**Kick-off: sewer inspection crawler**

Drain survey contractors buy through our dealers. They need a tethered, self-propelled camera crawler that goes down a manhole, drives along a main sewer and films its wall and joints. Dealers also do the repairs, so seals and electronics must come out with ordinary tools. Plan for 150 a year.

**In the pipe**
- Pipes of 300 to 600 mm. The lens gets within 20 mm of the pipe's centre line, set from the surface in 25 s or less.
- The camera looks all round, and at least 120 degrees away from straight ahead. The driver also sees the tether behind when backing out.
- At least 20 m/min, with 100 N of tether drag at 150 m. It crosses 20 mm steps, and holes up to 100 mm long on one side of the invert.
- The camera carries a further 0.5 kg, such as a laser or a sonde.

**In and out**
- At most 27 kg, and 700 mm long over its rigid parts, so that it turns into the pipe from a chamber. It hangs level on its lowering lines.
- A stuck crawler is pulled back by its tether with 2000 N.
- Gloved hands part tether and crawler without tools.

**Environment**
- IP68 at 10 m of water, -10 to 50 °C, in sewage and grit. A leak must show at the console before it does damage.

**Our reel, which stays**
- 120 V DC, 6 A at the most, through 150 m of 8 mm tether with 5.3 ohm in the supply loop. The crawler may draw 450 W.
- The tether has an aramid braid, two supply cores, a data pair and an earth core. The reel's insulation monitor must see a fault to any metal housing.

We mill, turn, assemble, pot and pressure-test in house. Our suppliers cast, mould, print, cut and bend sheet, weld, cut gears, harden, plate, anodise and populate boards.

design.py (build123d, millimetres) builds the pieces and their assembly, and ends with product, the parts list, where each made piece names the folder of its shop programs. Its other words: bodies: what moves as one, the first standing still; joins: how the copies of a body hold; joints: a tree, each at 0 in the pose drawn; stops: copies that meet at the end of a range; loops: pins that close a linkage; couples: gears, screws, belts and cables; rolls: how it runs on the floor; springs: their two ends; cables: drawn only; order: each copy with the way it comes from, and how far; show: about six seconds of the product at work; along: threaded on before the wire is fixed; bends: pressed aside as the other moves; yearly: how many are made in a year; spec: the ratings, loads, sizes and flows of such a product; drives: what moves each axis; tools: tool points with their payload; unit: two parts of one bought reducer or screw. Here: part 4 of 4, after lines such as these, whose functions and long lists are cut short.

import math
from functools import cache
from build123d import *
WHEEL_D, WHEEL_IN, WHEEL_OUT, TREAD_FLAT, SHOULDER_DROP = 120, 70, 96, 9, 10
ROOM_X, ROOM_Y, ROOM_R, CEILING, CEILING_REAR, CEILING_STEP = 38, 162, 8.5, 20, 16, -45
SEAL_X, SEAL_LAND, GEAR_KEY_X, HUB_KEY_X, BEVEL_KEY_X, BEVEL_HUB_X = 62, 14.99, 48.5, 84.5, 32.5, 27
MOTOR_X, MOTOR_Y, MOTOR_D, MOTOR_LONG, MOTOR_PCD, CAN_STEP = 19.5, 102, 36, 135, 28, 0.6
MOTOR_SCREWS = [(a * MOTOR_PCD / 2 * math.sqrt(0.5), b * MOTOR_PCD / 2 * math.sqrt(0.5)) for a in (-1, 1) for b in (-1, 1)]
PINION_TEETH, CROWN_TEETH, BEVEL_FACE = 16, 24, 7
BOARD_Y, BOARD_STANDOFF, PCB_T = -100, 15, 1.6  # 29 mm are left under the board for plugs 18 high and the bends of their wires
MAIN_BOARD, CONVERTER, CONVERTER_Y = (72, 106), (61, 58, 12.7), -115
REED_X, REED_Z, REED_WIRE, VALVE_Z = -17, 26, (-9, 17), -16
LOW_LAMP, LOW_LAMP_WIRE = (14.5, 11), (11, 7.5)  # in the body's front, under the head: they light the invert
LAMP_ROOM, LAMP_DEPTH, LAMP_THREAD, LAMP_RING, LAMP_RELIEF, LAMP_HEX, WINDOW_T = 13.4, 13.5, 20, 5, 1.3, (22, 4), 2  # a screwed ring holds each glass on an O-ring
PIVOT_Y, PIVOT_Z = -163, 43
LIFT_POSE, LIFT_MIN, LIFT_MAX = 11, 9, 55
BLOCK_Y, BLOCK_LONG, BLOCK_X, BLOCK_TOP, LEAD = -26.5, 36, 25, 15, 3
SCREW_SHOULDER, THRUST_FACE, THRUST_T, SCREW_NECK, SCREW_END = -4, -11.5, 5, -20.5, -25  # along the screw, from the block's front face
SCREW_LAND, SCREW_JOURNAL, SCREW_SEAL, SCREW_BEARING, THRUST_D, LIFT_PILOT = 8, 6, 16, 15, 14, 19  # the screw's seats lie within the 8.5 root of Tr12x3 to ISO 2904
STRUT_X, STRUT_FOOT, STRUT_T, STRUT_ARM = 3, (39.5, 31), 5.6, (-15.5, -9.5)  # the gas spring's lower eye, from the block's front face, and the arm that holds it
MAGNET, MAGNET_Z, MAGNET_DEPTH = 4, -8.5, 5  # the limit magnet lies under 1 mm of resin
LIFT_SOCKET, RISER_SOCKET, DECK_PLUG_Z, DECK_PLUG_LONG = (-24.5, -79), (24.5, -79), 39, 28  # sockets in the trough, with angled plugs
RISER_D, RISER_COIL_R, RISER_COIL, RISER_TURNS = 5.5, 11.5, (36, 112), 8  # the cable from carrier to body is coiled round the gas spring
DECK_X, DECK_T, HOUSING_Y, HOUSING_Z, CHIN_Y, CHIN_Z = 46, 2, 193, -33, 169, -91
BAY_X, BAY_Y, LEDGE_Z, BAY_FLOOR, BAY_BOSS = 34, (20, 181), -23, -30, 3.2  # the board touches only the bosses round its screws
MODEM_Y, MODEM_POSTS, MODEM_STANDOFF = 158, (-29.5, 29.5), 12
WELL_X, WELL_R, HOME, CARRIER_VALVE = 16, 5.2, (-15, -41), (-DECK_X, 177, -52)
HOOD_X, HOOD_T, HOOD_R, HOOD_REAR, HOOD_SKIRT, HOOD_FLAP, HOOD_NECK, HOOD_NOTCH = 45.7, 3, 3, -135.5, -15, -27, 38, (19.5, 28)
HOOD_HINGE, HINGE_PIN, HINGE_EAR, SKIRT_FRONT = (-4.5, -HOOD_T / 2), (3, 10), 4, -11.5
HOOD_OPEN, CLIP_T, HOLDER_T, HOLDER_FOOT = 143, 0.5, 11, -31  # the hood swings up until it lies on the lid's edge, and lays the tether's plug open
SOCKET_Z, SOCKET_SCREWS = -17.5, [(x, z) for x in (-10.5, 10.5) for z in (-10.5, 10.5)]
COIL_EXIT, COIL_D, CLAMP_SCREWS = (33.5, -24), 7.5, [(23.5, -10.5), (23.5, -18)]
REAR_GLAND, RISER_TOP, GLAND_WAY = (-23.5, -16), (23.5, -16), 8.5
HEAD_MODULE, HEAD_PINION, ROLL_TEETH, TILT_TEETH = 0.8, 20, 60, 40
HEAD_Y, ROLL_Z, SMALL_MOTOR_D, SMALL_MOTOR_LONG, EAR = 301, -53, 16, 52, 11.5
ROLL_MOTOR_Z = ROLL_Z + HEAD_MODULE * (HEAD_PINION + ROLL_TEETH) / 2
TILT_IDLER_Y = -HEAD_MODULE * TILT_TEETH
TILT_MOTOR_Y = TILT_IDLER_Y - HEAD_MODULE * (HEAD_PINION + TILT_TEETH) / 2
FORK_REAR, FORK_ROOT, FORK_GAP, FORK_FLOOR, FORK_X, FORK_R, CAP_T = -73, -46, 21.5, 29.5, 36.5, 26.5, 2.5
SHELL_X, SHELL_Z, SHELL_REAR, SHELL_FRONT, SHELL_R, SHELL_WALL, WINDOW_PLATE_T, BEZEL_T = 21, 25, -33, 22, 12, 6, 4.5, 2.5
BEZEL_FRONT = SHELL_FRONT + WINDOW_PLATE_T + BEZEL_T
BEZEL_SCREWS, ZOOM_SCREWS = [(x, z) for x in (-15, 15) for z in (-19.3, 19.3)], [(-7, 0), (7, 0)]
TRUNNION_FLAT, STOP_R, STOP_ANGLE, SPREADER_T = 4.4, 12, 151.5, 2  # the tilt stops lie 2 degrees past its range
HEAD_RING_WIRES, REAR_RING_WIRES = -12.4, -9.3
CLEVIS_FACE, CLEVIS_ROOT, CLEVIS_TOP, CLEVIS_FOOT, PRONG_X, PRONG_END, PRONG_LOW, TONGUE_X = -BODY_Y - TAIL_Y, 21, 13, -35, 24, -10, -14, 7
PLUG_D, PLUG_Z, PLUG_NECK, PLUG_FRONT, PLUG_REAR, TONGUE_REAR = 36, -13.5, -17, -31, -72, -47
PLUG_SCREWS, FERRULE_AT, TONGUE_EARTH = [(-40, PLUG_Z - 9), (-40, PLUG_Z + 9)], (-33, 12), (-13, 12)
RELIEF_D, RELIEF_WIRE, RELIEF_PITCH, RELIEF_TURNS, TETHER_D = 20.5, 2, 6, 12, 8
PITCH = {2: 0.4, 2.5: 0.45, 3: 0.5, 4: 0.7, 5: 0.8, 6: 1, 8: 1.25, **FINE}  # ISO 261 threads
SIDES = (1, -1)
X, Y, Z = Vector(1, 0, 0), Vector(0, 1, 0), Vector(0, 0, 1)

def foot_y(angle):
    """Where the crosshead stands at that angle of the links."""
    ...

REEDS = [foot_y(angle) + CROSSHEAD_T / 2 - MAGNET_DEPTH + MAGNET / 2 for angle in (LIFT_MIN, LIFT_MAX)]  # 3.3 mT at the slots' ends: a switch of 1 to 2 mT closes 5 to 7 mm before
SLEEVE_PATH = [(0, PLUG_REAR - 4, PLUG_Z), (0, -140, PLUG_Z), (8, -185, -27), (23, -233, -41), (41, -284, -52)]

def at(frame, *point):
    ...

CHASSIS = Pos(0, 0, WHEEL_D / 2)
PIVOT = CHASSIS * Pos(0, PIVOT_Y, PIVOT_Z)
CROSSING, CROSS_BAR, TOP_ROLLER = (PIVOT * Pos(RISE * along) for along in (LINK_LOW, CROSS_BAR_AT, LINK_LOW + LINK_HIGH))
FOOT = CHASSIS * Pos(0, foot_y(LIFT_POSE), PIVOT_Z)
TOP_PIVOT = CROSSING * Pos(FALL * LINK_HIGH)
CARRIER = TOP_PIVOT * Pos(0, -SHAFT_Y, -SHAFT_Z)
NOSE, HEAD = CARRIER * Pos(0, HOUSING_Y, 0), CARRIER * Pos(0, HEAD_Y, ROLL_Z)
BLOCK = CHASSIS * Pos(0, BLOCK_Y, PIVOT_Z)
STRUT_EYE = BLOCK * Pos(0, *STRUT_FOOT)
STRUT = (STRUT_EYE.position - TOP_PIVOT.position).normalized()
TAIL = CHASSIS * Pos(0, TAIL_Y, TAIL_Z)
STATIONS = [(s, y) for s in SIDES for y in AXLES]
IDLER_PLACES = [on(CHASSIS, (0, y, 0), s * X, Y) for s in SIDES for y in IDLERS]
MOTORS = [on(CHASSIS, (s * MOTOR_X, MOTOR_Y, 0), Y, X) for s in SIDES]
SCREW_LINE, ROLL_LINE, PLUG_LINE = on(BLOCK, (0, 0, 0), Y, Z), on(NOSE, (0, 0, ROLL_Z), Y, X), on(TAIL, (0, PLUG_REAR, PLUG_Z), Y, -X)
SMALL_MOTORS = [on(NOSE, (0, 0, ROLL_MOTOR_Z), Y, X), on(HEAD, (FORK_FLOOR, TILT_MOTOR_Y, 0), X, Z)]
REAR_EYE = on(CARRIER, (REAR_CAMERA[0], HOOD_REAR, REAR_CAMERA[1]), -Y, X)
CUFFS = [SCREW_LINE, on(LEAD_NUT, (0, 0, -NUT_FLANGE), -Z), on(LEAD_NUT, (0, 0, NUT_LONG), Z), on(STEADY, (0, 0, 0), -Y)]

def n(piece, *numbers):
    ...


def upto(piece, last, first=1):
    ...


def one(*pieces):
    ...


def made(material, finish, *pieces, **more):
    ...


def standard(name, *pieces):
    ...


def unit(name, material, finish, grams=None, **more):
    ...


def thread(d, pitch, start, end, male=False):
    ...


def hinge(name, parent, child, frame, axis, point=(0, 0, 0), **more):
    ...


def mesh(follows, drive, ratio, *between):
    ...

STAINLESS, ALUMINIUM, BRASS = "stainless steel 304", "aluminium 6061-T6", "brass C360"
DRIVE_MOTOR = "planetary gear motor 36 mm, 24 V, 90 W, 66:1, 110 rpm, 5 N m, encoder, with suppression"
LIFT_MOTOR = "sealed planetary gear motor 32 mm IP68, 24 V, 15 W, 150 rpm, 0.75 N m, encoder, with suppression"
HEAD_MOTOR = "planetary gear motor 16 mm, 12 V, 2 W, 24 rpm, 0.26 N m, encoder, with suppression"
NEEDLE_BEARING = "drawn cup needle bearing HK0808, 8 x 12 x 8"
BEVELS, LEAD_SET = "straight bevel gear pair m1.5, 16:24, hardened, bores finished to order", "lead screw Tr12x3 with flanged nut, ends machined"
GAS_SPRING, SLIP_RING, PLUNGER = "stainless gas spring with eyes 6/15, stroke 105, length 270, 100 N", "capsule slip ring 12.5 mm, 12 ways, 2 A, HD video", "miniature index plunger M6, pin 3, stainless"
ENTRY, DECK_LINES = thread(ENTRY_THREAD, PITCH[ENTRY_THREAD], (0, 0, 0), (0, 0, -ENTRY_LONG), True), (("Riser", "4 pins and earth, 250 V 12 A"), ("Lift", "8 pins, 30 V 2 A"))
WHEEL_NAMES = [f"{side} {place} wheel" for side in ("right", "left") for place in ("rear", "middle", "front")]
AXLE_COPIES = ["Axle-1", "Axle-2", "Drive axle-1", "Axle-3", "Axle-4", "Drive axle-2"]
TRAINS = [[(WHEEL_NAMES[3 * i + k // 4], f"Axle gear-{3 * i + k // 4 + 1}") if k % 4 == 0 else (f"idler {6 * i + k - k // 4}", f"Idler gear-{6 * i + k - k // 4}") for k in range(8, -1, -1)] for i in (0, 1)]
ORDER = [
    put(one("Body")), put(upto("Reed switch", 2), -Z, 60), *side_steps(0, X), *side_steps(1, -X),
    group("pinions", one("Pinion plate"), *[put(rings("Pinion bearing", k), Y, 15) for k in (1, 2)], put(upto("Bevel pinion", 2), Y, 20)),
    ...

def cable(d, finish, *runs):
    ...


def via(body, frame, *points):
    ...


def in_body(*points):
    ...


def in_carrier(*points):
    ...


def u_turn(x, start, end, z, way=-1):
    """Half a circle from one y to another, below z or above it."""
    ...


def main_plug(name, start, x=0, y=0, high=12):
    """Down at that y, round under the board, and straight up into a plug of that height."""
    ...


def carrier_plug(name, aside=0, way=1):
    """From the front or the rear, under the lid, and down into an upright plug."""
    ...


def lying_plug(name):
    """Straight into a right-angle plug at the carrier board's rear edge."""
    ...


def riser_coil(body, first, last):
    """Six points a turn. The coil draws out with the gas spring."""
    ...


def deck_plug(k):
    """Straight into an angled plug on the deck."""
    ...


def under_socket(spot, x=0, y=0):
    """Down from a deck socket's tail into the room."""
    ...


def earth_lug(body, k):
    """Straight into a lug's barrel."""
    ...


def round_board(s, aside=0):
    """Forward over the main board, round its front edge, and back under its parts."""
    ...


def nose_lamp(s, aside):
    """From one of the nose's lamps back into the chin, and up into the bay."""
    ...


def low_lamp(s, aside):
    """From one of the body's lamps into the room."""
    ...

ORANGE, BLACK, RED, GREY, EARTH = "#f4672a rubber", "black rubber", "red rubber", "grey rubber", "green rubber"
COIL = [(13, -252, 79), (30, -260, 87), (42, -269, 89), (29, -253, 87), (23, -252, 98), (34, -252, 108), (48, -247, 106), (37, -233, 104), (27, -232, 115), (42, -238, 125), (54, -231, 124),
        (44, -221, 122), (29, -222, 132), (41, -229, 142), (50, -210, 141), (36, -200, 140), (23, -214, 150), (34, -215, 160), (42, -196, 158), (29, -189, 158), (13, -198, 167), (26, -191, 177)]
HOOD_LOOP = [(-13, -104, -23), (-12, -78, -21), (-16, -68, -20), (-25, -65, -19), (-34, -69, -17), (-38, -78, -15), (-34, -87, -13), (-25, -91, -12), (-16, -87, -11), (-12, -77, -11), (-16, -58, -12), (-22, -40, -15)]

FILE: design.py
CORE_WAY = [(0, PLUG_REAR + 5, PLUG_Z), (0, -52, PLUG_Z), (0, -41, PLUG_Z), (-1, -33, -12.5), (-2.2, -28, -6), (-2.4, -29, 3), (-0.7, -31.7, 9.7), (TONGUE_X - 2, *FERRULE_AT)]
WELL_WAY = [(0, HOUSING_Y - 12, ROLL_Z), (3, 175.5, ROLL_Z + 0.5), (11, 174, -47), (15, 175, -38), (15, 172, -27), (14, 158, -22), (12, 141, -14), (8, 131, -7.5)]
ENCODER_WAY = [(1.5, FORK_REAR, 1.8), (1, -67, 2), *[(x, y, 3.2) for x, y in ((-4, -64.7), (-12, -65), (-22, -65), (-27, -61), (FORK_FLOOR - SMALL_MOTOR_LONG, TILT_MOTOR_Y))]]  # the tilt encoder's lead
CABLES = [
    cable(TETHER_D, ORANGE, via("tail", TAIL, (50, -306, -55), *SLEEVE_PATH[::-1], CORE_WAY[0])),
    *[cable(2, colour, via("tail", TAIL * Pos(x, aside, -aside), *CORE_WAY)) for x, aside, colour in ((0, -1.5, RED), (-1, 0, GREY), (1, 0, EARTH), (0, 1.5, BLACK))],
    cable(2, EARTH, via("tail", TAIL, CORE_WAY[-1], (3.2, -30.5, 12)), earth_lug("tail", 3)),
    cable(COIL_D, ORANGE, via("tail", TAIL, CORE_WAY[-1]), via("tail", Pos(), *COIL[:11]), via("carrier", Pos(), *COIL[11:]),
          in_carrier(*[(COIL_EXIT[0], HOOD_REAR + y, COIL_EXIT[1]) for y in (-4, 3, 14)], (24, -98, -19), (6, -66, SOCKET_Z), (0, -42, SOCKET_Z), (0, -30, SOCKET_Z), (0, -5, SOCKET_Z))),
    cable(4.5, BLACK, in_carrier((0, -5, SOCKET_Z), (0, BAY_Y[0], SOCKET_Z)), lying_plug("coil")),
    cable(2, EARTH, in_carrier((-1.3, -5, SOCKET_Z), (-1.3, 8, SOCKET_Z), (-3.5, BAY_Y[0], SOCKET_Z - 1), (-9, 33, -26), *[(-11, y, -27) for y in range(48, 124, 15)], (-11, 136, -23)), earth_lug("carrier", 0)),
    cable(2, EARTH, in_carrier((RISER_TOP[0], 4, RISER_TOP[1] - 1.5), (22, BAY_Y[0], RISER_TOP[1] - 2.5), (15, 33, -26), *[(10, y, -27) for y in range(48, 124, 15)], (10.5, 136, -23)), earth_lug("carrier", 1)),
    cable(2, EARTH, under_socket(RISER_SOCKET, -1, 3.3), in_body((23, -72, 11), (22, -65.5, 12)), earth_lug("chassis", 2)),
    cable(RISER_D, BLACK, lying_plug("riser")[::-1], in_carrier(*[(RISER_TOP[0], y, RISER_TOP[1]) for y in (17, 12, 6, 0, -10, -22)], (24, -46, -19), (24, -70, -25), (20, -87, -32)),
          riser_coil("gas spring tube", 0, 3 * RISER_TURNS), riser_coil("gas spring rod", 3 * RISER_TURNS + 1, 6 * RISER_TURNS - 2),
          in_body((13, -38, 93), (20, -27, 88), (22, -22, 78), (23, -27, 69), (24, -38, 65.3)), deck_plug(0)),
    *[cable(2, colour, under_socket(RISER_SOCKET, -1, y), in_body((20, -77.5 + y, 9), (13, -77 + y, 7), (6 - y, -80 + y, 7), (4 - y, CONVERTER_Y + CONVERTER[1] / 2, 7))) for y, colour in ((1.1, RED), (-1.1, BLACK))],
    cable(2, GREY, under_socket(RISER_SOCKET, 1.5, 1), round_board(1), in_body((20, -120, -20)), main_plug("bus", -127)[2:]),
    *[cable(1.8, colour, in_body((x, CONVERTER_Y - CONVERTER[1] / 2, 7.5 + e), *u_turn(x, -141.2 + e, -158.8 - e, -1.3, 1)[2:], (x, -158.8 - e, -10)), main_plug("supply", -158.8 - e, x, e, 20))
      for x in (-3, 0, 3) for e, colour in ((-1.5, RED), (1.5, BLACK))],
    *[cable(2, colour, in_body((s * MOTOR_X + x, MOTOR_Y - MOTOR_LONG, -8), (s * 19 + x, -38.7, -10.5)), main_plug(side, -41, x, high=20))
      for s, side in zip(SIDES, ("right", "left")) for x, colour in ((-3, RED), (0, GREY), (3, BLACK))],
    cable(4, BLACK, in_body((-12.5, -128, PIVOT_Z + 7), (-19, -128, PIVOT_Z + 13), (-23.5, -122, PIVOT_Z + 20)), deck_plug(1)),
    *[cable(1.6, colour, under_socket(LIFT_SOCKET, x), round_board(-1, x), main_plug("lift", -101, x)[2:]) for x, colour in ((-1.7, RED), (0, GREY), (1.7, BLACK))],
    *[cable(1.2, GREY, in_body((REED_X, y - 4, REED_Z - 3), (REED_X, y - 8, 19.3), *way, (-32 - x, -6, 18.5), (-32 - x, -20, 18), (-28 - x, -35 - x, 16), (-14, -41 - x, 14), (x - 3, -43, 8), (x, -43, 0)), main_plug("limits", -43, x))
      for y, x, way in ((REEDS[0], 1, [(REED_WIRE[0], 115, REED_WIRE[1]), (REED_WIRE[0], 106, REED_WIRE[1]), (REED_WIRE[0], 98, REED_WIRE[1]), (-12, 80, 18.8), (-22, 55, 19), (-32, 28, 18.5)]), (REEDS[1], -1, [(-26, 1.5, 18.9)]))],
    *[cable(1.3, colour, low_lamp(s, s * 0.7), in_body((s * 7, 154, -2), (s * 3, 151, -17), (s, 141, -24), (s, 100, -24), (s, -45, -24), (s - 13, -118, -22)), main_plug("lamps", -129, s)[2:]) for s, colour in zip(SIDES, (RED, BLACK))],
    cable(1.3, GREY, low_lamp(1, -0.7), in_body((0, ROOM_Y - 8, LOW_LAMP_WIRE[1] + 1)), low_lamp(-1, 0.7)[::-1]),
    cable(4, BLACK, via("hood", REAR_EYE, (0, 0, 3), (0, 0, -8)), via("hood", CARRIER, *HOOD_LOOP), in_carrier(*[(REAR_GLAND[0], y, REAR_GLAND[1]) for y in (-24, -10, 8, BAY_Y[0])])),
    cable(2, BLACK, in_carrier((REAR_GLAND[0], BAY_Y[0], REAR_GLAND[1]), (-23, 27, -13)), carrier_plug("rear", way=-1)),
    *[cable(1.3, colour, nose_lamp(s, x), in_carrier((s * 22 + x, 164, -16), (s * 21 + x, 144, -14.5)), carrier_plug(f"{side} lamp", x))
      for s, side in zip(SIDES, ("right", "left")) for x, colour in ((-0.7, RED), (0.7, BLACK))],
    *[cable(1.3, colour, in_carrier((x, HOUSING_Y - SMALL_MOTOR_LONG, ROLL_MOTOR_Z), (x, 137.5, -17), (x, 135.3, -9)), carrier_plug("roll", x)) for x, colour in ((-5, RED), (-3, BLACK), (0, GREY))],
    *[cable(1.7, colour, via("carrier", CARRIER * Pos(x, 0, 0), *WELL_WAY), carrier_plug("head", x)) for x, colour in ((-0.9, RED), (0.9, GREY))],
    cable(1.5, GREY, in_carrier((HOME[0], HOUSING_Y - 10, HOME[1]), (HOME[0], 178, -40), (HOME[0], 174, -33), (HOME[0], 169, -25), (-14, 143, -16), (-15, 127, -7), (-14, 114, -5.3)), carrier_plug("home")),
    cable(2.2, GREY, in_carrier((-25, MODEM_Y - 12, LEDGE_Z + MODEM_STANDOFF + PCB_T), (-26, 140, -6.5), (-25, 120, -5.3)), carrier_plug("modem")),
    *[cable(1.2, colour, via("fork", ROLL_LINE, (1, -z - 2, 17)), via("fork", HEAD, *[(x, y, z) for x, y in ((0, -73), (-2, -67.5), (-8, -66), (-22, -65.5), (-27, -61), (FORK_FLOOR - SMALL_MOTOR_LONG, TILT_MOTOR_Y))]))
      for z, colour in ((-1.5, RED), (-2.7, BLACK))],
    cable(1.2, GREY, via("fork", ROLL_LINE, (1.5, -1.7, 17)), via("fork", HEAD, *ENCODER_WAY)),
    *[cable(1.6, colour, via("fork", ROLL_LINE, (-1, -z, 17)), via("fork", HEAD, *[(x, y, z + 0.8) for x, y in ((0, -73), (-2, -67.5), (-8, -66), (-25, -65.5), (-32, -60), (-33, -40), (-34, -16), (-36.9, -8), (-36.5, -2))]),
            via("camera", HEAD, *[(x, 0, z) for x in (-31, -20, -12)])) for z, colour in ((-0.9, RED), (0.9, GREY))],
    *[cable(1, colour, via("camera", HEAD, (-12, 9, z), (-13, 13, z), (HEAD_RING_WIRES, SHELL_REAR + 50 + SPREADER_T, z))) for z, colour in ((-1.8, RED), (1.8, BLACK))],
    *[cable(1, colour, via("hood", REAR_EYE, (x, -5, 3.8), (x, REAR_RING_WIRES + 0.8, 4.2), (x, REAR_RING_WIRES, 7.5))) for x, colour in ((-1.8, RED), (1.8, BLACK))],
]

product = {
    "name": "Tethered six-wheel sewer pipe inspection crawler robot",
    "yearly": 150,
    "pieces": {
        **made(BRASS, "#b9b2ad nickel", "Body", "Side cover", "Bottom lid"),
        **made(STAINLESS, "stainless steel", "Seal carrier", "Lift bracket", "Base shaft", "Cross bar", "Upper shaft", "Roller shaft", "Rear camera case", "Trunnion", "Head pinion", "Clutch hub",
               "Clutch drum", "Clevis", "Right tongue", "Left tongue", "Anchor cone"),
        **made("stainless steel 420", "stainless steel", "Axle", "Drive axle", "Roll spindle"),
        **made(BRASS, "nickel", "Cross pin"),
        **made(STAINLESS, "stainless steel", "Connector shell", threads=[thread(20, 1.5, (0, 0, 4), (0, 0, 15))]),
        **made(BRASS, "nickel", "Gland nut", threads=[thread(20, 1.5, (0, 0, 3), (0, 0, 9), True)]),
        **made(STAINLESS, "stainless steel", "Window ring", threads=[thread(LAMP_THREAD, PITCH[LAMP_THREAD], (0, 0, -LAMP_RELIEF), (0, 0, 1 - LAMP_RING), True)]),
        **made(STAINLESS, "stainless steel", "Outer link", "Inner link", "Guide plate", "Carrier rail", "Shaft arm", "Carrier lid", "Hood", "Motor plate", "Relief spring"),
        **made("case-hardening steel 16MnCr5", "steel", "Axle gear", "Idler gear"),

        **made(ALUMINIUM, "anodised aluminium", "Motor bulkhead", "Motor saddle", "Pinion plate", "Screw block", "Crosshead", "Carrier housing", "Nose", "Head fork", "Side cap", "Camera shell", "Heat spreader", "Bezel"),
        **made(ALUMINIUM, "#3a3a3c anodised aluminium", "Wheel hub", "Window plate"),
        **made(BRASS, "brass", "Roll gear", "Tilt gear", "Tilt idler", "Seal washer"),
        **made("acetal (POM)", "black plastic", "Upper roller", "Lower roller", "Screw steady"),
        **made("acetal (POM)", "grey plastic", "Cable holder"),
        **made("rubber NBR", "black rubber", "Tyre"),
        **made("FR4", "green", "Main board", "Carrier board"),
        **made("FR4", "white", "Head LED board", "Rear LED board"),
        **standard("ISO4762 M2.5x6", "Motor plate screw", "Rear camera screw"), **standard("ISO4762 M2.5x10", "Zoom camera screw"), **standard("ISO4762 M3x6", "Main board screw", "Carrier board screw", "Modem screw", "Earth screw"), **standard("ISO4762 M3x5", "Tongue earth screw"),
        **standard("ISO4762 M3x8", "Converter screw", "Lift motor screw", "Socket screw"), **standard("ISO4762 M3x10", "Lead nut screw", "Seal carrier screw"), **standard("ISO4762 M4x10", "Bracket screw", "Rail screw", "Steady screw"),
        **standard("ISO4762 M4x12", "Side cover screw"), **standard("ISO4762 M4x16", "Bulkhead screw"), **standard("ISO7380 M4x20", "Guide screw"), **standard("ISO4762 M4x30", "Nose screw"), **standard("ISO4762 M4x25", "Block screw", "Connector screw with thread lock"),
        **standard("ISO4762 M3x35", "Saddle screw"), **standard("ISO4762 M5x12", "Upper shaft screw"), **standard("ISO4762 M6x20", "Clevis screw"),
        **standard("ISO7380 M3x8", "Carrier lid screw", "Clip screw"), **standard("ISO7380 M3x10", "Holder screw"), **standard("ISO7380 M4x10", "Base shaft screw"), **standard("ISO7380 M4x12", "Cross bar screw"), **standard("ISO7380 M5x12", "Wheel screw with thread lock"),
        **standard("ISO10642 M2x5", "Head motor screw"), **standard("ISO10642 M2.5x6", "Side cap screw"), **standard("ISO10642 M2.5x12", "Bezel screw"),
        **standard("ISO10642 M3x8", "Spindle screw"), **standard("ISO10642 M3x12", "Drive motor screw"), **standard("ISO10642 M4x10", "Bottom lid screw"), **standard("ISO10642 M4x14", "Pinion plate screw"),
        **standard("ISO4035 M6", "Screw lock nut"), **standard("ISO4032 M6", "Crossing nut"), **standard("ISO7089 M8", "Eye washer"), **standard("ISO7089 M5", "Upper shaft washer"),
        **{f"{name} {part} ring": {"bought": f"BEARING {size}"} for part in ("inner", "outer") for name, size in (("Inner bearing", 6801), ("Outer bearing", 6902), ("Rear roll bearing", 6803), ("Front roll bearing", 6804))},
        **{f"Pinion bearing {part} ring": unit("ball bearing 6803 C3, 17 x 26 x 5", "bearing steel", "steel") for part in ("inner", "outer")},
        **{f"Thrust bearing {part} washer": unit("stainless thrust ball bearing F6-14M, 6 x 14 x 5, C0 1.6 kN", "stainless steel 420", "stainless steel") for part in ("housing", "shaft")},
        **{f"Screw bearing {part} ring": unit("stainless angular contact ball bearing 719/6 AC, 6 x 15 x 5, 25 deg, C0 0.6 kN, greased", "stainless steel 420", "stainless steel") for part in ("inner", "outer")},
        **{f"Tilt bearing {part} ring": unit("ball bearing 6701 2RS, 12 x 18 x 4", "bearing steel", "steel") for part in ("inner", "outer")},
        **{piece: unit(f"O-ring {size}, NBR 70", "rubber NBR", "black rubber") for piece, size in (
            ("Side cover O-ring", "226 x 2"), ("Bottom lid O-ring", "252 x 2"), ("Seal carrier O-ring", "30 x 1.5"), ("Carrier lid O-ring", "144 x 1.5"), ("Nose O-ring", "65 x 1.5"), ("Lamp O-ring", "6 x 1.5"),
            ("Spindle O-ring", "16 x 1.5"), ("Side cap O-ring", "73 x 1.5"), ("Lift motor O-ring", "19 x 1.5"), ("Gland O-ring", "8 x 2.5"), ("Trunnion O-ring", "12 x 1.5"), ("Socket O-ring", "12 x 1.5"), ("Bezel O-ring", "39 x 1.5"),
            ("Entry O-ring", "12 x 1.5"), ("Shell O-ring", "9.5 x 1.5"), ("Window O-ring", "15 x 1.5"), ("Front window O-ring", "18 x 1.5"), ("Oblong window O-ring", "13 x 1.5"))},
        **{piece: unit(name, "stainless steel", "stainless steel") for piece, name in (
            ("Hub key", "parallel key DIN6885 A 4 x 4 x 12"), ("Roll key", "parallel key DIN6885 A 3 x 3 x 6"), ("Wheel washer", "large washer 5.3 x 20 x 1.5"),
            ("Base shaft washer", "large washer ISO7093 M4"), ("Guide spacer", "spacer sleeve 4.3 x 10 x 4"), ("End spacer", "spacer sleeve 8.2 x 11 x 4"),
            ("Long spacer", "spacer sleeve 8.2 x 11 x 31"), ("Short spacer", "spacer sleeve 8.2 x 12 x 14"), ("Tilt stop pin", "dowel pin ISO2338 3 m6 x 6"), ("Nose dowel", "dowel pin ISO2338 3 m6 x 10"),
            ("Tilt idler pin", "dowel pin ISO2338 4 m6 x 12"), ("Cable ferrule", "flanged cable ferrule 10 mm, potted"))},
        **{f"Circlip {d}": unit(f"shaft circlip DIN 471 {d} x {thick}", "stainless spring steel", "stainless steel", flexible=True) for d, thick in ((12, 1), (20, 1.2))},
        **{piece: unit(f"parallel key DIN6885 {size}", "steel C45", "steel") for piece, size in (("Gear key", "AB 4 x 4 x 8"), ("Bevel key", "A 4 x 4 x 10"))},
        "Earth lug": unit("ring terminal DIN 46234 3-1, tinned", "copper", "tin"),
        "Earth lock washer": unit("serrated lock washer DIN 6798 A 3.2", "stainless steel", "stainless steel"),
        "Hinge pin": unit("dowel pin ISO2338 3 h8 x 10, A2", STAINLESS, "stainless steel"),
        "Hood clip": unit("tool clip for 14 mm, 10 wide, 0.5 thick, blackened", "stainless spring steel", "blackened steel", flexible=True),
        "Crosshead pin": unit("hardened stainless dowel pin ISO8734 8 m6 x 45", "stainless steel 420", "ground steel"),
        "Idler pin": unit("hardened and ground pin 8 h6 x 16, 60 HRC", "bearing steel", "ground steel"),
        "Idler bearing cup": unit(NEEDLE_BEARING, "case-hardened sheet steel", "bright steel", 1.49),
        "Idler bearing needles": unit(NEEDLE_BEARING, "bearing steel 100Cr6 needles in a steel cage", "bright steel", 1.22),
        "Pivot bush": unit("flanged plain bush 8 x 10 x 5, flange 15, plastic", "acetal (POM)", "light grey plastic"),
        "Black spacer": unit("spacer sleeve 8.2 x 14 x 11, black acetal", "acetal (POM)", "black plastic"),
        **{piece: unit(f"hexagon standoff M3 x {long}, male and female", "brass", "nickel", threads=[thread(3, 0.5, (0, 0, 0), (0, 0, 7)), thread(3, 0.5, (0, 0, long), (0, 0, long + 6), True)])
           for piece, long in (("Board standoff", BOARD_STANDOFF), ("Modem standoff", MODEM_STANDOFF))},
        **{piece: unit(f"tolerance ring 10 x 2.6, slips at {torque} N m", "stainless spring steel", "stainless steel", flexible=True) for piece, torque in (("Clutch ring", 0.4), ("Lift clutch ring", 0.6))},
        "Crossing screw": unit("precision shoulder screw 8 x 6, M6", "stainless steel", "stainless steel", threads=[thread(6, 1, (0, 0, 0), (0, 0, -11), True)]),
        "Gas spring screw": unit("precision shoulder screw 6 x 6, M5", "stainless steel", "stainless steel", threads=[thread(5, 0.8, (0, 0, 0), (0, 0, -6), True)]),
        **{piece: unit(f"pressure shaft seal {size} x 7, type TCV, 5 bar, nbr, stainless spring", "rubber NBR", "black rubber", grams) for piece, size, grams in (("Axle seal", "15 x 26", 5.5), ("Roll seal", "22 x 32", 6.5), ("Screw seal", "8 x 16", 2.5))},
        **{f"{side} bellows": unit("bellows 13 x 24, 24 to 150 long, cuffs 18, nitrile", "rubber NBR", "black rubber", 6) for side in ("Rear", "Front")},
        "Bellows clamp": unit("low-profile boot clamp 19 x 2, stainless", "stainless steel", "stainless steel", flexible=True),
        "Tether sleeve": unit("protective hose 11 x 16, polyurethane", "TPE", "#d9aaa6 rubber"),
        "Bulkhead grommet": unit("grommet sleeve for a 3 mm hole, silicone", "silicone", "black rubber"),
        "Slip ring bush": unit("rubber sleeve 5 x 7 x 4", "rubber NBR", "black rubber"),
        "Valve seal": unit("bonded seal M8, 8.7 x 14 x 1, nitrile", "stainless steel", "stainless steel"),
        "Screw head seal": unit("bonded seal M2.5, 3.1 x 6.4 x 1, nitrile", "stainless steel", "stainless steel"),
        **{piece: unit("brass cable gland M12 x 1.5 with collar, cable 3 to 6.5 mm, IP68", "brass", "nickel", 15, threads=[ENTRY]) for piece in ("Riser gland", "Rear gland")},
        **{f"{name} socket": unit(f"bulkhead connector M12, {rating}, coding positionable through 360 deg, with leads, IP68", "brass", "nickel", 14, threads=[ENTRY, thread(12, 1, (0, 0, 6), (0, 0, 15), True)]) for name, rating in DECK_LINES},
        **{f"{name} plug": unit(f"angled cable plug M12, {rating}, moulded on, IP68", "TPU", "black plastic", 14, threads=[thread(12, 1, (0, 0, 8), (0, 0, 15))]) for name, rating in DECK_LINES},
        "Fill valve": unit("tank valve M8 with sealing cap", "brass", "nickel", 8, threads=[thread(8, 1.25, (0, 0, 0), (0, 0, -9), True)]),
        "Plunger body": unit(PLUNGER, "stainless steel", "stainless steel", 3, threads=[thread(6, 1, (0, 0, 0), (0, 0, -6.5), True)]),
        "Plunger knob": unit(PLUNGER, "PA6", "black plastic", 3),
        "Bevel wheel": unit(BEVELS, "steel", "steel"),
        "Bevel pinion": unit(BEVELS, "steel", "steel"),
        "Drive motor": unit(DRIVE_MOTOR, "steel", "black paint", 620, threads=[thread(3, 0.5, (a, b, 0), (a, b, -7.5)) for a, b in MOTOR_SCREWS]),
        "Drive motor shaft": unit(DRIVE_MOTOR, "steel", "steel", 11),
        "Lift motor": unit(LIFT_MOTOR, "aluminium", "black paint", 290),
        "Lift motor shaft": unit(LIFT_MOTOR, "stainless steel", "stainless steel", 4),
        "Head motor": unit(HEAD_MOTOR, "steel", "steel", 42, threads=[thread(2, 0.4, (s * 6, 0, 0), (s * 6, 0, -5)) for s in SIDES]),
        "Head motor shaft": unit(HEAD_MOTOR, "steel", "steel", 1),
        "Lead screw": unit(LEAD_SET, "stainless steel", "stainless steel", threads=[thread(SCREW_JOURNAL, 1, (0, 0, SCREW_NECK), (0, 0, THRUST_FACE - THRUST_T + 0.5), True)]),
        "Lead nut": unit(LEAD_SET, "bronze", "bronze"),
        "Gas spring tube": unit(GAS_SPRING, "stainless steel", "black paint", 70),
        "Gas spring rod": unit(GAS_SPRING, "stainless steel", "chrome", 36),
        "Slip ring body": unit(SLIP_RING, "ABS", "black plastic", 6),
        "Slip ring hub": unit(SLIP_RING, "ABS", "black plastic", 1),
        "Converter": unit("DC-DC converter half brick, 66-160 V in, 24 V 450 W, input filter, current limit", "aluminium", "black plastic", 115),
        "Tether modem": unit("two-wire modem module for video and commands, 12 V 2 W", "ABS", "dark grey plastic", 20),
        "Reed switch": unit("reed switch 100 V 0.5 A, 10 to 15 AT, encapsulated", "ABS", "black plastic", 0.5),
        "Home switch": unit("Hall switch 3.3 V in a sleeve 4 x 10, with lead", "ABS", "black plastic", 0.5),
        **{piece: {"bought": f"MAGNET {MAGNET}x{MAGNET}"} for piece in ("Limit magnet", "Home magnet")},
        "Carrier socket": unit("flanged circular socket and plug, 6 ways, 250 V 10 A, IP68", "brass", "nickel", 55),
        "Front lamp": unit("LED module 12 V 6 W on metal core, with lens", "aluminium", "white plastic", 2),
        "Zoom camera": unit("zoom block camera 1080p, 10x optical, 12 V 3 W", "ABS", "black plastic", 60, threads=[thread(2.5, 0.45, (x, y, 0), (x, y, 5.5)) for x, y in ZOOM_SCREWS]),
        "Rear camera": unit("miniature camera module 1080p, 12 V 1 W", "ABS", "dark grey plastic", 2),
        "Front window": unit("sapphire window 22 x 2", "glass", "clear"),
        "Oblong window": unit("toughened glass window 20.3 x 9.3 x 2, round ends", "glass", "clear"),
        "Lamp window": unit("toughened glass window 18.5 x 2", "glass", "clear"),
        "Rear window": unit("toughened glass window 25 x 1.6", "glass", "clear"),
        "Label": unit("self-adhesive film label 69 x 32, blank", "PET", "#d8a928 plastic"),
    },
    "bodies": {
        "chassis": one("Body"),
        **{name: [AXLE_COPIES[k - 1], *[f"{piece}-{k}" for piece in ("Axle gear", "Gear key", "Inner bearing inner ring", "Outer bearing inner ring", "Wheel hub", "Tyre", "Hub key", "Wheel washer", "Wheel screw with thread lock")],
                  *(n("Bevel wheel", k // 3) + n("Circlip 12", k // 3) + n("Bevel key", k // 3) if k % 3 == 0 else [])] for k, name in enumerate(WHEEL_NAMES, 1)},
        **{f"idler {k}": n("Idler gear", k) + n("Idler bearing cup", k) for k in range(1, 13)},
        **{f"{side} motor": n("Drive motor shaft", k) + n("Bevel pinion", k) + n("Pinion bearing inner ring", k) for k, side in enumerate(("right", "left"), 1)},
        "tail": one("Right tongue", "Left tongue", "Cable ferrule", "Connector shell", "Anchor cone", "Gland O-ring", "Gland nut", "Relief spring", "Tether sleeve", "Tongue earth screw") + n("Earth lock washer", 4) + n("Earth lug", 4) + upto("Connector screw with thread lock", 2),
        "outer links": upto("Outer link", 2) + n("Pivot bush", 1, 2, 5, 6) + one("Cross bar", "Roller shaft") + upto("Cross bar screw", 2) + upto("Upper roller", 2),
        "inner links": upto("Inner link", 2) + n("Pivot bush", 3, 4, 7, 8) + upto("Crossing screw", 2) + upto("Crossing nut", 2),
        "crosshead": one("Crosshead", "Limit magnet", "Lead nut") + n("Bellows clamp", 2, 3) + upto("Lead nut screw", 2) + upto("Crosshead pin", 2) + upto("Lower roller", 2),
        "lead screw": one("Lead screw", "Screw bearing inner ring", "Thrust bearing shaft washer", "Screw lock nut", "Lift clutch ring", "Clutch drum", "Lift motor shaft") + n("Clutch hub", 3),
        "gas spring tube": one("Gas spring tube"),
        "gas spring rod": one("Gas spring rod"),
        "carrier": one("Carrier housing", "Carrier lid", "Carrier lid O-ring", "Riser gland", "Rear gland", "Carrier socket", "Carrier board", "Nose", "Nose O-ring",
                       "Head motor", "Motor plate", "Rear roll bearing outer ring", "Front roll bearing outer ring", "Slip ring hub", "Slip ring bush", "Socket O-ring", "Upper shaft", "Long spacer", "Black spacer", "Short spacer", "Tether modem", "Home switch")
        + n("Fill valve", 2) + n("Valve seal", 2) + n("Entry O-ring", 3, 4)
        + [copy for piece, count in (("Carrier lid screw", 8), ("Carrier rail", 2), ("Rail screw", 14), ("Shaft arm", 2), ("Roll seal", 2), ("Socket screw", 4), ("Carrier board screw", 4), ("Modem standoff", 2), ("Modem screw", 2), ("Earth lock washer", 2), ("Earth lug", 2), ("Earth screw", 2), ("Lamp O-ring", 2), ("Nose dowel", 2),
                                     ("Nose screw", 4), ("Front lamp", 2), ("Lamp window", 2), ("Window O-ring", 2), ("Window ring", 2), ("Head motor screw", 2), ("Motor plate screw", 2), ("End spacer", 2), ("Eye washer", 2), ("Upper shaft washer", 2), ("Upper shaft screw", 2)) for copy in upto(piece, count)],
        "hood": one("Hood", "Label", "Cable holder", "Hood clip", "Clip screw", "Rear camera case", "Rear camera", "Rear LED board", "Rear window") + upto("Hinge pin", 2) + upto("Holder screw", 2) + upto("Rear camera screw", 2),
        "roll pinion": one("Head motor shaft", "Clutch hub", "Clutch ring", "Head pinion"),
        "fork": one("Head fork", "Roll spindle", "Roll gear", "Home magnet", "Roll key", "Circlip 20", "Rear roll bearing inner ring", "Front roll bearing inner ring", "Slip ring body", "Spindle O-ring", "Tilt idler pin")
        + n("Head motor", 2) + n("Motor plate", 2) + n("Head motor screw", 3, 4) + n("Motor plate screw", 3, 4)
        + [copy for piece, count in (("Spindle screw", 4), ("Tilt stop pin", 2), ("Side cap", 2), ("Side cap O-ring", 2), ("Side cap screw", 12), ("Tilt bearing outer ring", 2), ("Trunnion O-ring", 2), ("Seal washer", 2)) for copy in upto(piece, count)],
        "tilt pinion": [f"{piece}-2" for piece in ("Head motor shaft", "Clutch hub", "Clutch ring", "Head pinion")],
        "tilt idler": one("Tilt idler"),
        "camera": one("Camera shell", "Zoom camera", "Heat spreader", "Head LED board", "Bezel", "Bezel O-ring", "Window plate", "Front window", "Front window O-ring", "Tilt gear") + n("Tilt stop pin", 3) + n("Circlip 12", 3, 4) + upto("Bezel screw", 4)
        + [copy for piece in ("Trunnion", "Shell O-ring", "Tilt bearing inner ring", "Zoom camera screw", "Screw head seal", "Oblong window", "Oblong window O-ring") for copy in upto(piece, 2)],
    },
    # Screws in the ends of shafts and in pivots, the lead screw's lock nut and the window rings take medium thread lock. The lamps lie in heat-conducting silicone, which peels off.
    # The anchor cone is bedded in epoxy with the aramid. The tether's cores are spliced to the coiled cable in the tongue; shell and tongue are then potted.
    # The rear camera's case is potted up to its LED board. Compound and resin are left out
    "joins": [
        *[join for k in range(1, 7) for join in (
            [f"Inner bearing outer ring-{k}", "Body-1", "press"], [f"Outer bearing outer ring-{k}", f"Seal carrier-{k}", "press"],
            [f"Axle seal-{2 * k - 1}", f"Seal carrier-{k}", "press"], [f"Axle seal-{2 * k}", f"Seal carrier-{k}", "press"], [f"Tyre-{k}", f"Wheel hub-{k}", "overmould"])],
        *[join for k in range(1, 13) for join in ([f"Idler pin-{k}", "Body-1", "press"], [f"Idler bearing cup-{k}", f"Idler gear-{k}", "press"])],
        *[[f"Pivot bush-{k + 1}", f"{'Outer' if k % 4 < 2 else 'Inner'} link-{k // 4 + 1}", "press"] for k in range(8)],
        *[[f"Front lamp-{k}", wall, "glue"] for k, wall in enumerate(one("Nose", "Nose", "Body", "Body"), 1)],
        *[join for k in (1, 2) for join in (
            [f"Hinge pin-{k}", "Hood-1", "weld"], [f"Roll seal-{k}", "Nose-1", "press"], [f"Reed switch-{k}", "Body-1", "glue"],
            [f"Pinion bearing outer ring-{k}", "Pinion plate-1", "press"], [f"Pinion bearing inner ring-{k}", f"Bevel pinion-{k}", "press"],
            [f"Crosshead pin-{k}", "Crosshead-1", "glue"], [f"Tilt stop pin-{k}", "Head fork-1", "press"], [f"Nose dowel-{k}", "Carrier housing-1", "press"],
            [f"Clutch hub-{k}", f"Head motor shaft-{k}", "glue"], [f"Clutch ring-{k}", f"Clutch hub-{k}", "press"], [f"Clutch ring-{k}", f"Head pinion-{k}", "press"],
            [f"Tilt bearing outer ring-{k}", "Head fork-1", "press"])],
        *[one(a, b) + [how] for a, b, how in (
            ("Cable ferrule", "Right tongue", "glue"), ("Anchor cone", "Gland nut", "glue"), ("Relief spring", "Gland nut", "glue"), ("Tether sleeve", "Gland nut", "glue"), ("Limit magnet", "Crosshead", "glue"),
            ("Label", "Hood", "glue"), ("Rear camera", "Rear camera case", "glue"), ("Rear LED board", "Rear camera", "glue"), ("Rear LED board", "Rear camera case", "glue"), ("Rear window", "Rear camera case", "glue"),
            ("Rear roll bearing outer ring", "Carrier housing", "press"), ("Front roll bearing outer ring", "Nose", "press"), ("Slip ring bush", "Carrier housing", "press"), ("Slip ring hub", "Slip ring bush", "press"),
            ("Screw bearing outer ring", "Screw block", "press"), ("Screw seal", "Screw block", "press"), ("Bulkhead grommet", "Motor bulkhead", "press"), ("Home switch", "Carrier housing", "glue"), ("Home magnet", "Roll gear", "glue"),
            ("Slip ring body", "Roll spindle", "glue"), ("Tilt idler pin", "Head fork", "press"), ("Heat spreader", "Zoom camera", "glue"), ("Head LED board", "Heat spreader", "glue"))],
        *[[f"Bellows clamp-{k}", f"{side} bellows-1", "clamp"] for k, side in ((1, "Rear"), (4, "Front"))],  # clamps 2 and 3 hold the other cuffs, and move with the nut
        ["Tilt stop pin-3", "Tilt gear-1", "press"], ["Clutch hub-3", "Lead screw-1", "glue"], ["Lift clutch ring-1", "Clutch hub-3", "press"], ["Lift clutch ring-1", "Clutch drum-1", "press"],
    ],
    "joints": [
        *[hinge(name, "chassis", name, CHASSIS, X, (s * WHEEL_IN, y, 0)) for name, (s, y) in zip(WHEEL_NAMES, STATIONS)],
        *[hinge(f"idler {k}", "chassis", f"idler {k}", place, X, (0, 0, GEAR_KEY_X)) for k, place in enumerate(IDLER_PLACES, 1)],
        *[hinge(f"{side} motor", "chassis", f"{side} motor", place, Y) for side, place in zip(("right", "left"), MOTORS)],
        hinge("tether hinge", "chassis", "tail", TAIL, -X, range=[0, 90]),
        {"name": "lift", "type": "slide", "on": "chassis", "moves": "crosshead", "at": at(FOOT, 0, 0, 0), "axis": (0, -1, 0), "range": [round(foot_y(LIFT_POSE) - foot_y(a), 2) for a in (LIFT_MIN, LIFT_MAX)]},
        hinge("lead screw", "chassis", "lead screw", BLOCK, Y),
        hinge("lift base", "chassis", "outer links", PIVOT, X, range=[LIFT_MIN - LIFT_POSE, LIFT_MAX - LIFT_POSE]),
        hinge("scissor crossing", "outer links", "inner links", CROSSING, -X, range=[2 * (LIFT_MIN - LIFT_POSE), 2 * (LIFT_MAX - LIFT_POSE)]),
        hinge("lift top", "inner links", "carrier", TOP_PIVOT, X, range=[LIFT_MIN - LIFT_POSE, LIFT_MAX - LIFT_POSE]),
        hinge("gas spring eye", "carrier", "gas spring tube", TOP_PIVOT, -X, (STRUT_X, 0, 0), range=[-5, 45]),
        {"name": "gas spring", "type": "slide", "on": "gas spring tube", "moves": "gas spring rod", "at": at(STRUT_EYE, STRUT_X, 0, 0), "axis": tuple(STRUT), "range": [-2.9, 102]},
        hinge("hood", "carrier", "hood", CARRIER, -X, (0, *HOOD_HINGE), range=[0, HOOD_OPEN], holds_by=one("Hood clip", "Black spacer")),
        hinge("head roll", "carrier", "fork", ROLL_LINE, Y, (0, 0, 9)),
        hinge("roll pinion", "carrier", "roll pinion", SMALL_MOTORS[0], Y),
        hinge("head tilt", "fork", "camera", HEAD, X, range=[-135, 135]),
        hinge("tilt idler", "fork", "tilt idler", HEAD, X, (FORK_FLOOR, TILT_IDLER_Y, 0)),
        hinge("tilt pinion", "fork", "tilt pinion", SMALL_MOTORS[1], X),
    ],
    "stops": [*[{"joint": "tether hinge", "at": angle, "between": one("Right tongue", "Clevis")} for angle in (0, 90)],
              *[{"joint": "hood", "at": angle, "between": one("Hood", piece)} for angle, piece in ((0, "Shaft arm"), (HOOD_OPEN, "Carrier lid"))]],
    "bends": [one("Hood clip", "Black spacer")],
    # The bellows only fold and unfold with the nut: they carry no load.
    "springs": [{"copy": f"{side} bellows-1", "from": ["chassis", at(CUFFS[fixed], 0, 0, 0)], "to": ["crosshead", at(CUFFS[moving], 0, 0, 0)]} for side, fixed, moving in (("Rear", 0, 1), ("Front", 3, 2))],
    "loops": [
        {"between": ["inner links", "crosshead"], "at": at(FOOT, 0, 0, 0), "axis": (1, 0, 0)},
        {"between": ["carrier", "outer links"], "type": "slot", "along": (0, 1, 0), "at": at(TOP_ROLLER, 0, 0, 0), "axis": (1, 0, 0)},
        {"between": ["gas spring rod", "chassis"], "at": at(STRUT_EYE, STRUT_X, 0, 0), "axis": (1, 0, 0)},
    ],
    "couples": [
        *[mesh(joint, driver, -1, copy, driver_copy) for train in TRAINS for (driver, driver_copy), (joint, copy) in zip(train, train[1:])],
        *[mesh(f"{side} motor", f"{side} front wheel", s * CROWN_TEETH / PINION_TEETH, f"Bevel pinion-{k}", f"Bevel wheel-{k}") for k, side, s in ((1, "right", 1), (2, "left", -1))],
        {**mesh("lead screw", "lift", 360 / LEAD, "Lead screw-1", "Lead nut-1"), "unit": True},
        mesh("roll pinion", "head roll", -ROLL_TEETH / HEAD_PINION, "Head pinion-1", "Roll gear-1"),
        mesh("tilt idler", "head tilt", -1, "Tilt idler-1", "Tilt gear-1"),
        mesh("tilt pinion", "tilt idler", -TILT_TEETH / HEAD_PINION, "Head pinion-2", "Tilt idler-1"),
    ],
    "drives": [
        *[{"joint": f"{side} front wheel", "by": n("Drive motor", k) + n("Drive motor shaft", k), "rated": 7, "peak": 11, "speed": 440} for k, side in enumerate(("right", "left"), 1)],
        {"joint": "lift", "by": one("Lift motor", "Lift motor shaft"), "rated": 375, "peak": 450, "speed": 7.5},  # the peak is where its clutch slips
        {"joint": "head roll", "by": n("Head motor", 1) + n("Head motor shaft", 1), "rated": 0.7, "peak": 1.1, "speed": 48},
        {"joint": "head tilt", "by": n("Head motor", 2) + n("Head motor shaft", 2), "rated": 0.45, "peak": 0.7, "speed": 72},
    ],
    "tools": [{"on": "Bezel-1", "at": at(HEAD, 0, BEZEL_FRONT, 0), "payload_kg": 0.5}],
    "rolls": {"along": (0, 1, 0), "wheels": [[name, f"Tyre-{k}"] for k, name in enumerate(WHEEL_NAMES, 1)]},
    # Supply. The reel gives 120 V DC 6 A, free of earth and with an insulation monitor, through its stop button, which cuts every drive. Video and commands have a twisted pair of their own.
    #   An earth core in tether and riser bonds tether connector, carrier and body to the reel, so that the monitor sees a fault to any of them.
    #   150 m of tether with 1 mm2 cores are 5.3 ohm: with all loads at their peak, 450 W, the crawler sees 95 V and draws 4.7 A; idle it sees 120 V. Both converters take 66 to 160 V.
    #   The tether's coiled tail plugs into the carrier's socket, and reaches J1 of the carrier board with its 6.3 A fuse and 128 V surge clamp.
    # Carrier board: 12 V 3.3 A, of which 2.6 A are used, and 3.3 V 0.5 A.  Modem: J9.  Pressure sensor: on the board.
    #   Nose lamps, 0.5 A each: MOSFETs, J3 and J4.  Rear camera and its LEDs: J2.  Roll motor, 0.4 A, with encoder: DRV8871, J5.  Home switch: J10.
    #   Tilt motor, 0.4 A, with encoder (DRV8871), zoom camera and its LEDs: J6, through the slip ring and the left trunnion.
    #   J8 sends the line, 4.4 A, and CAN down the riser cable and through its deck socket to the converter and to J6 of the main board.
    #   Only the two lamps' plugs are alike, and they have the same pin-out: J1 has eight ways and J8 six, J2 five and the debug plug J7 four.
    # Main board: 24 V 18.7 A from the converter at J1, of which 16.1 A are used at the peak, and 3.3 V 1 A behind a diode and a store.
    #   Right and left motor, 7 A peak each, with encoders: two BTN8982 half bridges each, J2 and J3, which sense the current. They brake by shorting the motors, and feed nothing back.
    #   Lift motor, 1.5 A, with encoder: DRV8871, J4, through its deck socket.  Reed switches: J5.  The body's two lamps in series, 0.5 A: MOSFET, J7.  Pressure and tilt sensors: on the board.
    # The encoders count from a zero: the lift's is either reed switch, which sets it again after the clutch has slipped; the roll's is the home switch, and the tilt's a stop pin, which it can reach only with the tool off.
    "cables": CABLES,
    "order": ORDER,
    "show": [
        {"light": True, "seconds": 0.4},
        {"move": {"roll": 250}, "seconds": 1.4},
        {"move": {"lift": 110}, "seconds": 1.6},
        {"move": {"head tilt": 90}, "seconds": 0.8},
        {"move": {"head roll": 360}, "seconds": 1.4},
        {"move": {"head tilt": 0, "lift": 0, "roll": 400}, "seconds": 1.4},
    ],
    "spec": {"grams": 23000, "volts": 120, "watts": 450, "ip": 68, "celsius": [-10, 50], "use": "vehicle, outdoor, wet", "depth_m": 10,
             "loads": [{"on": "Anchor cone-1", "newtons": 2000, "way": (0, -1, 0)}, *[{"in": room, "bar": 0.5} for room in one("Body", "Carrier housing")]]},
}
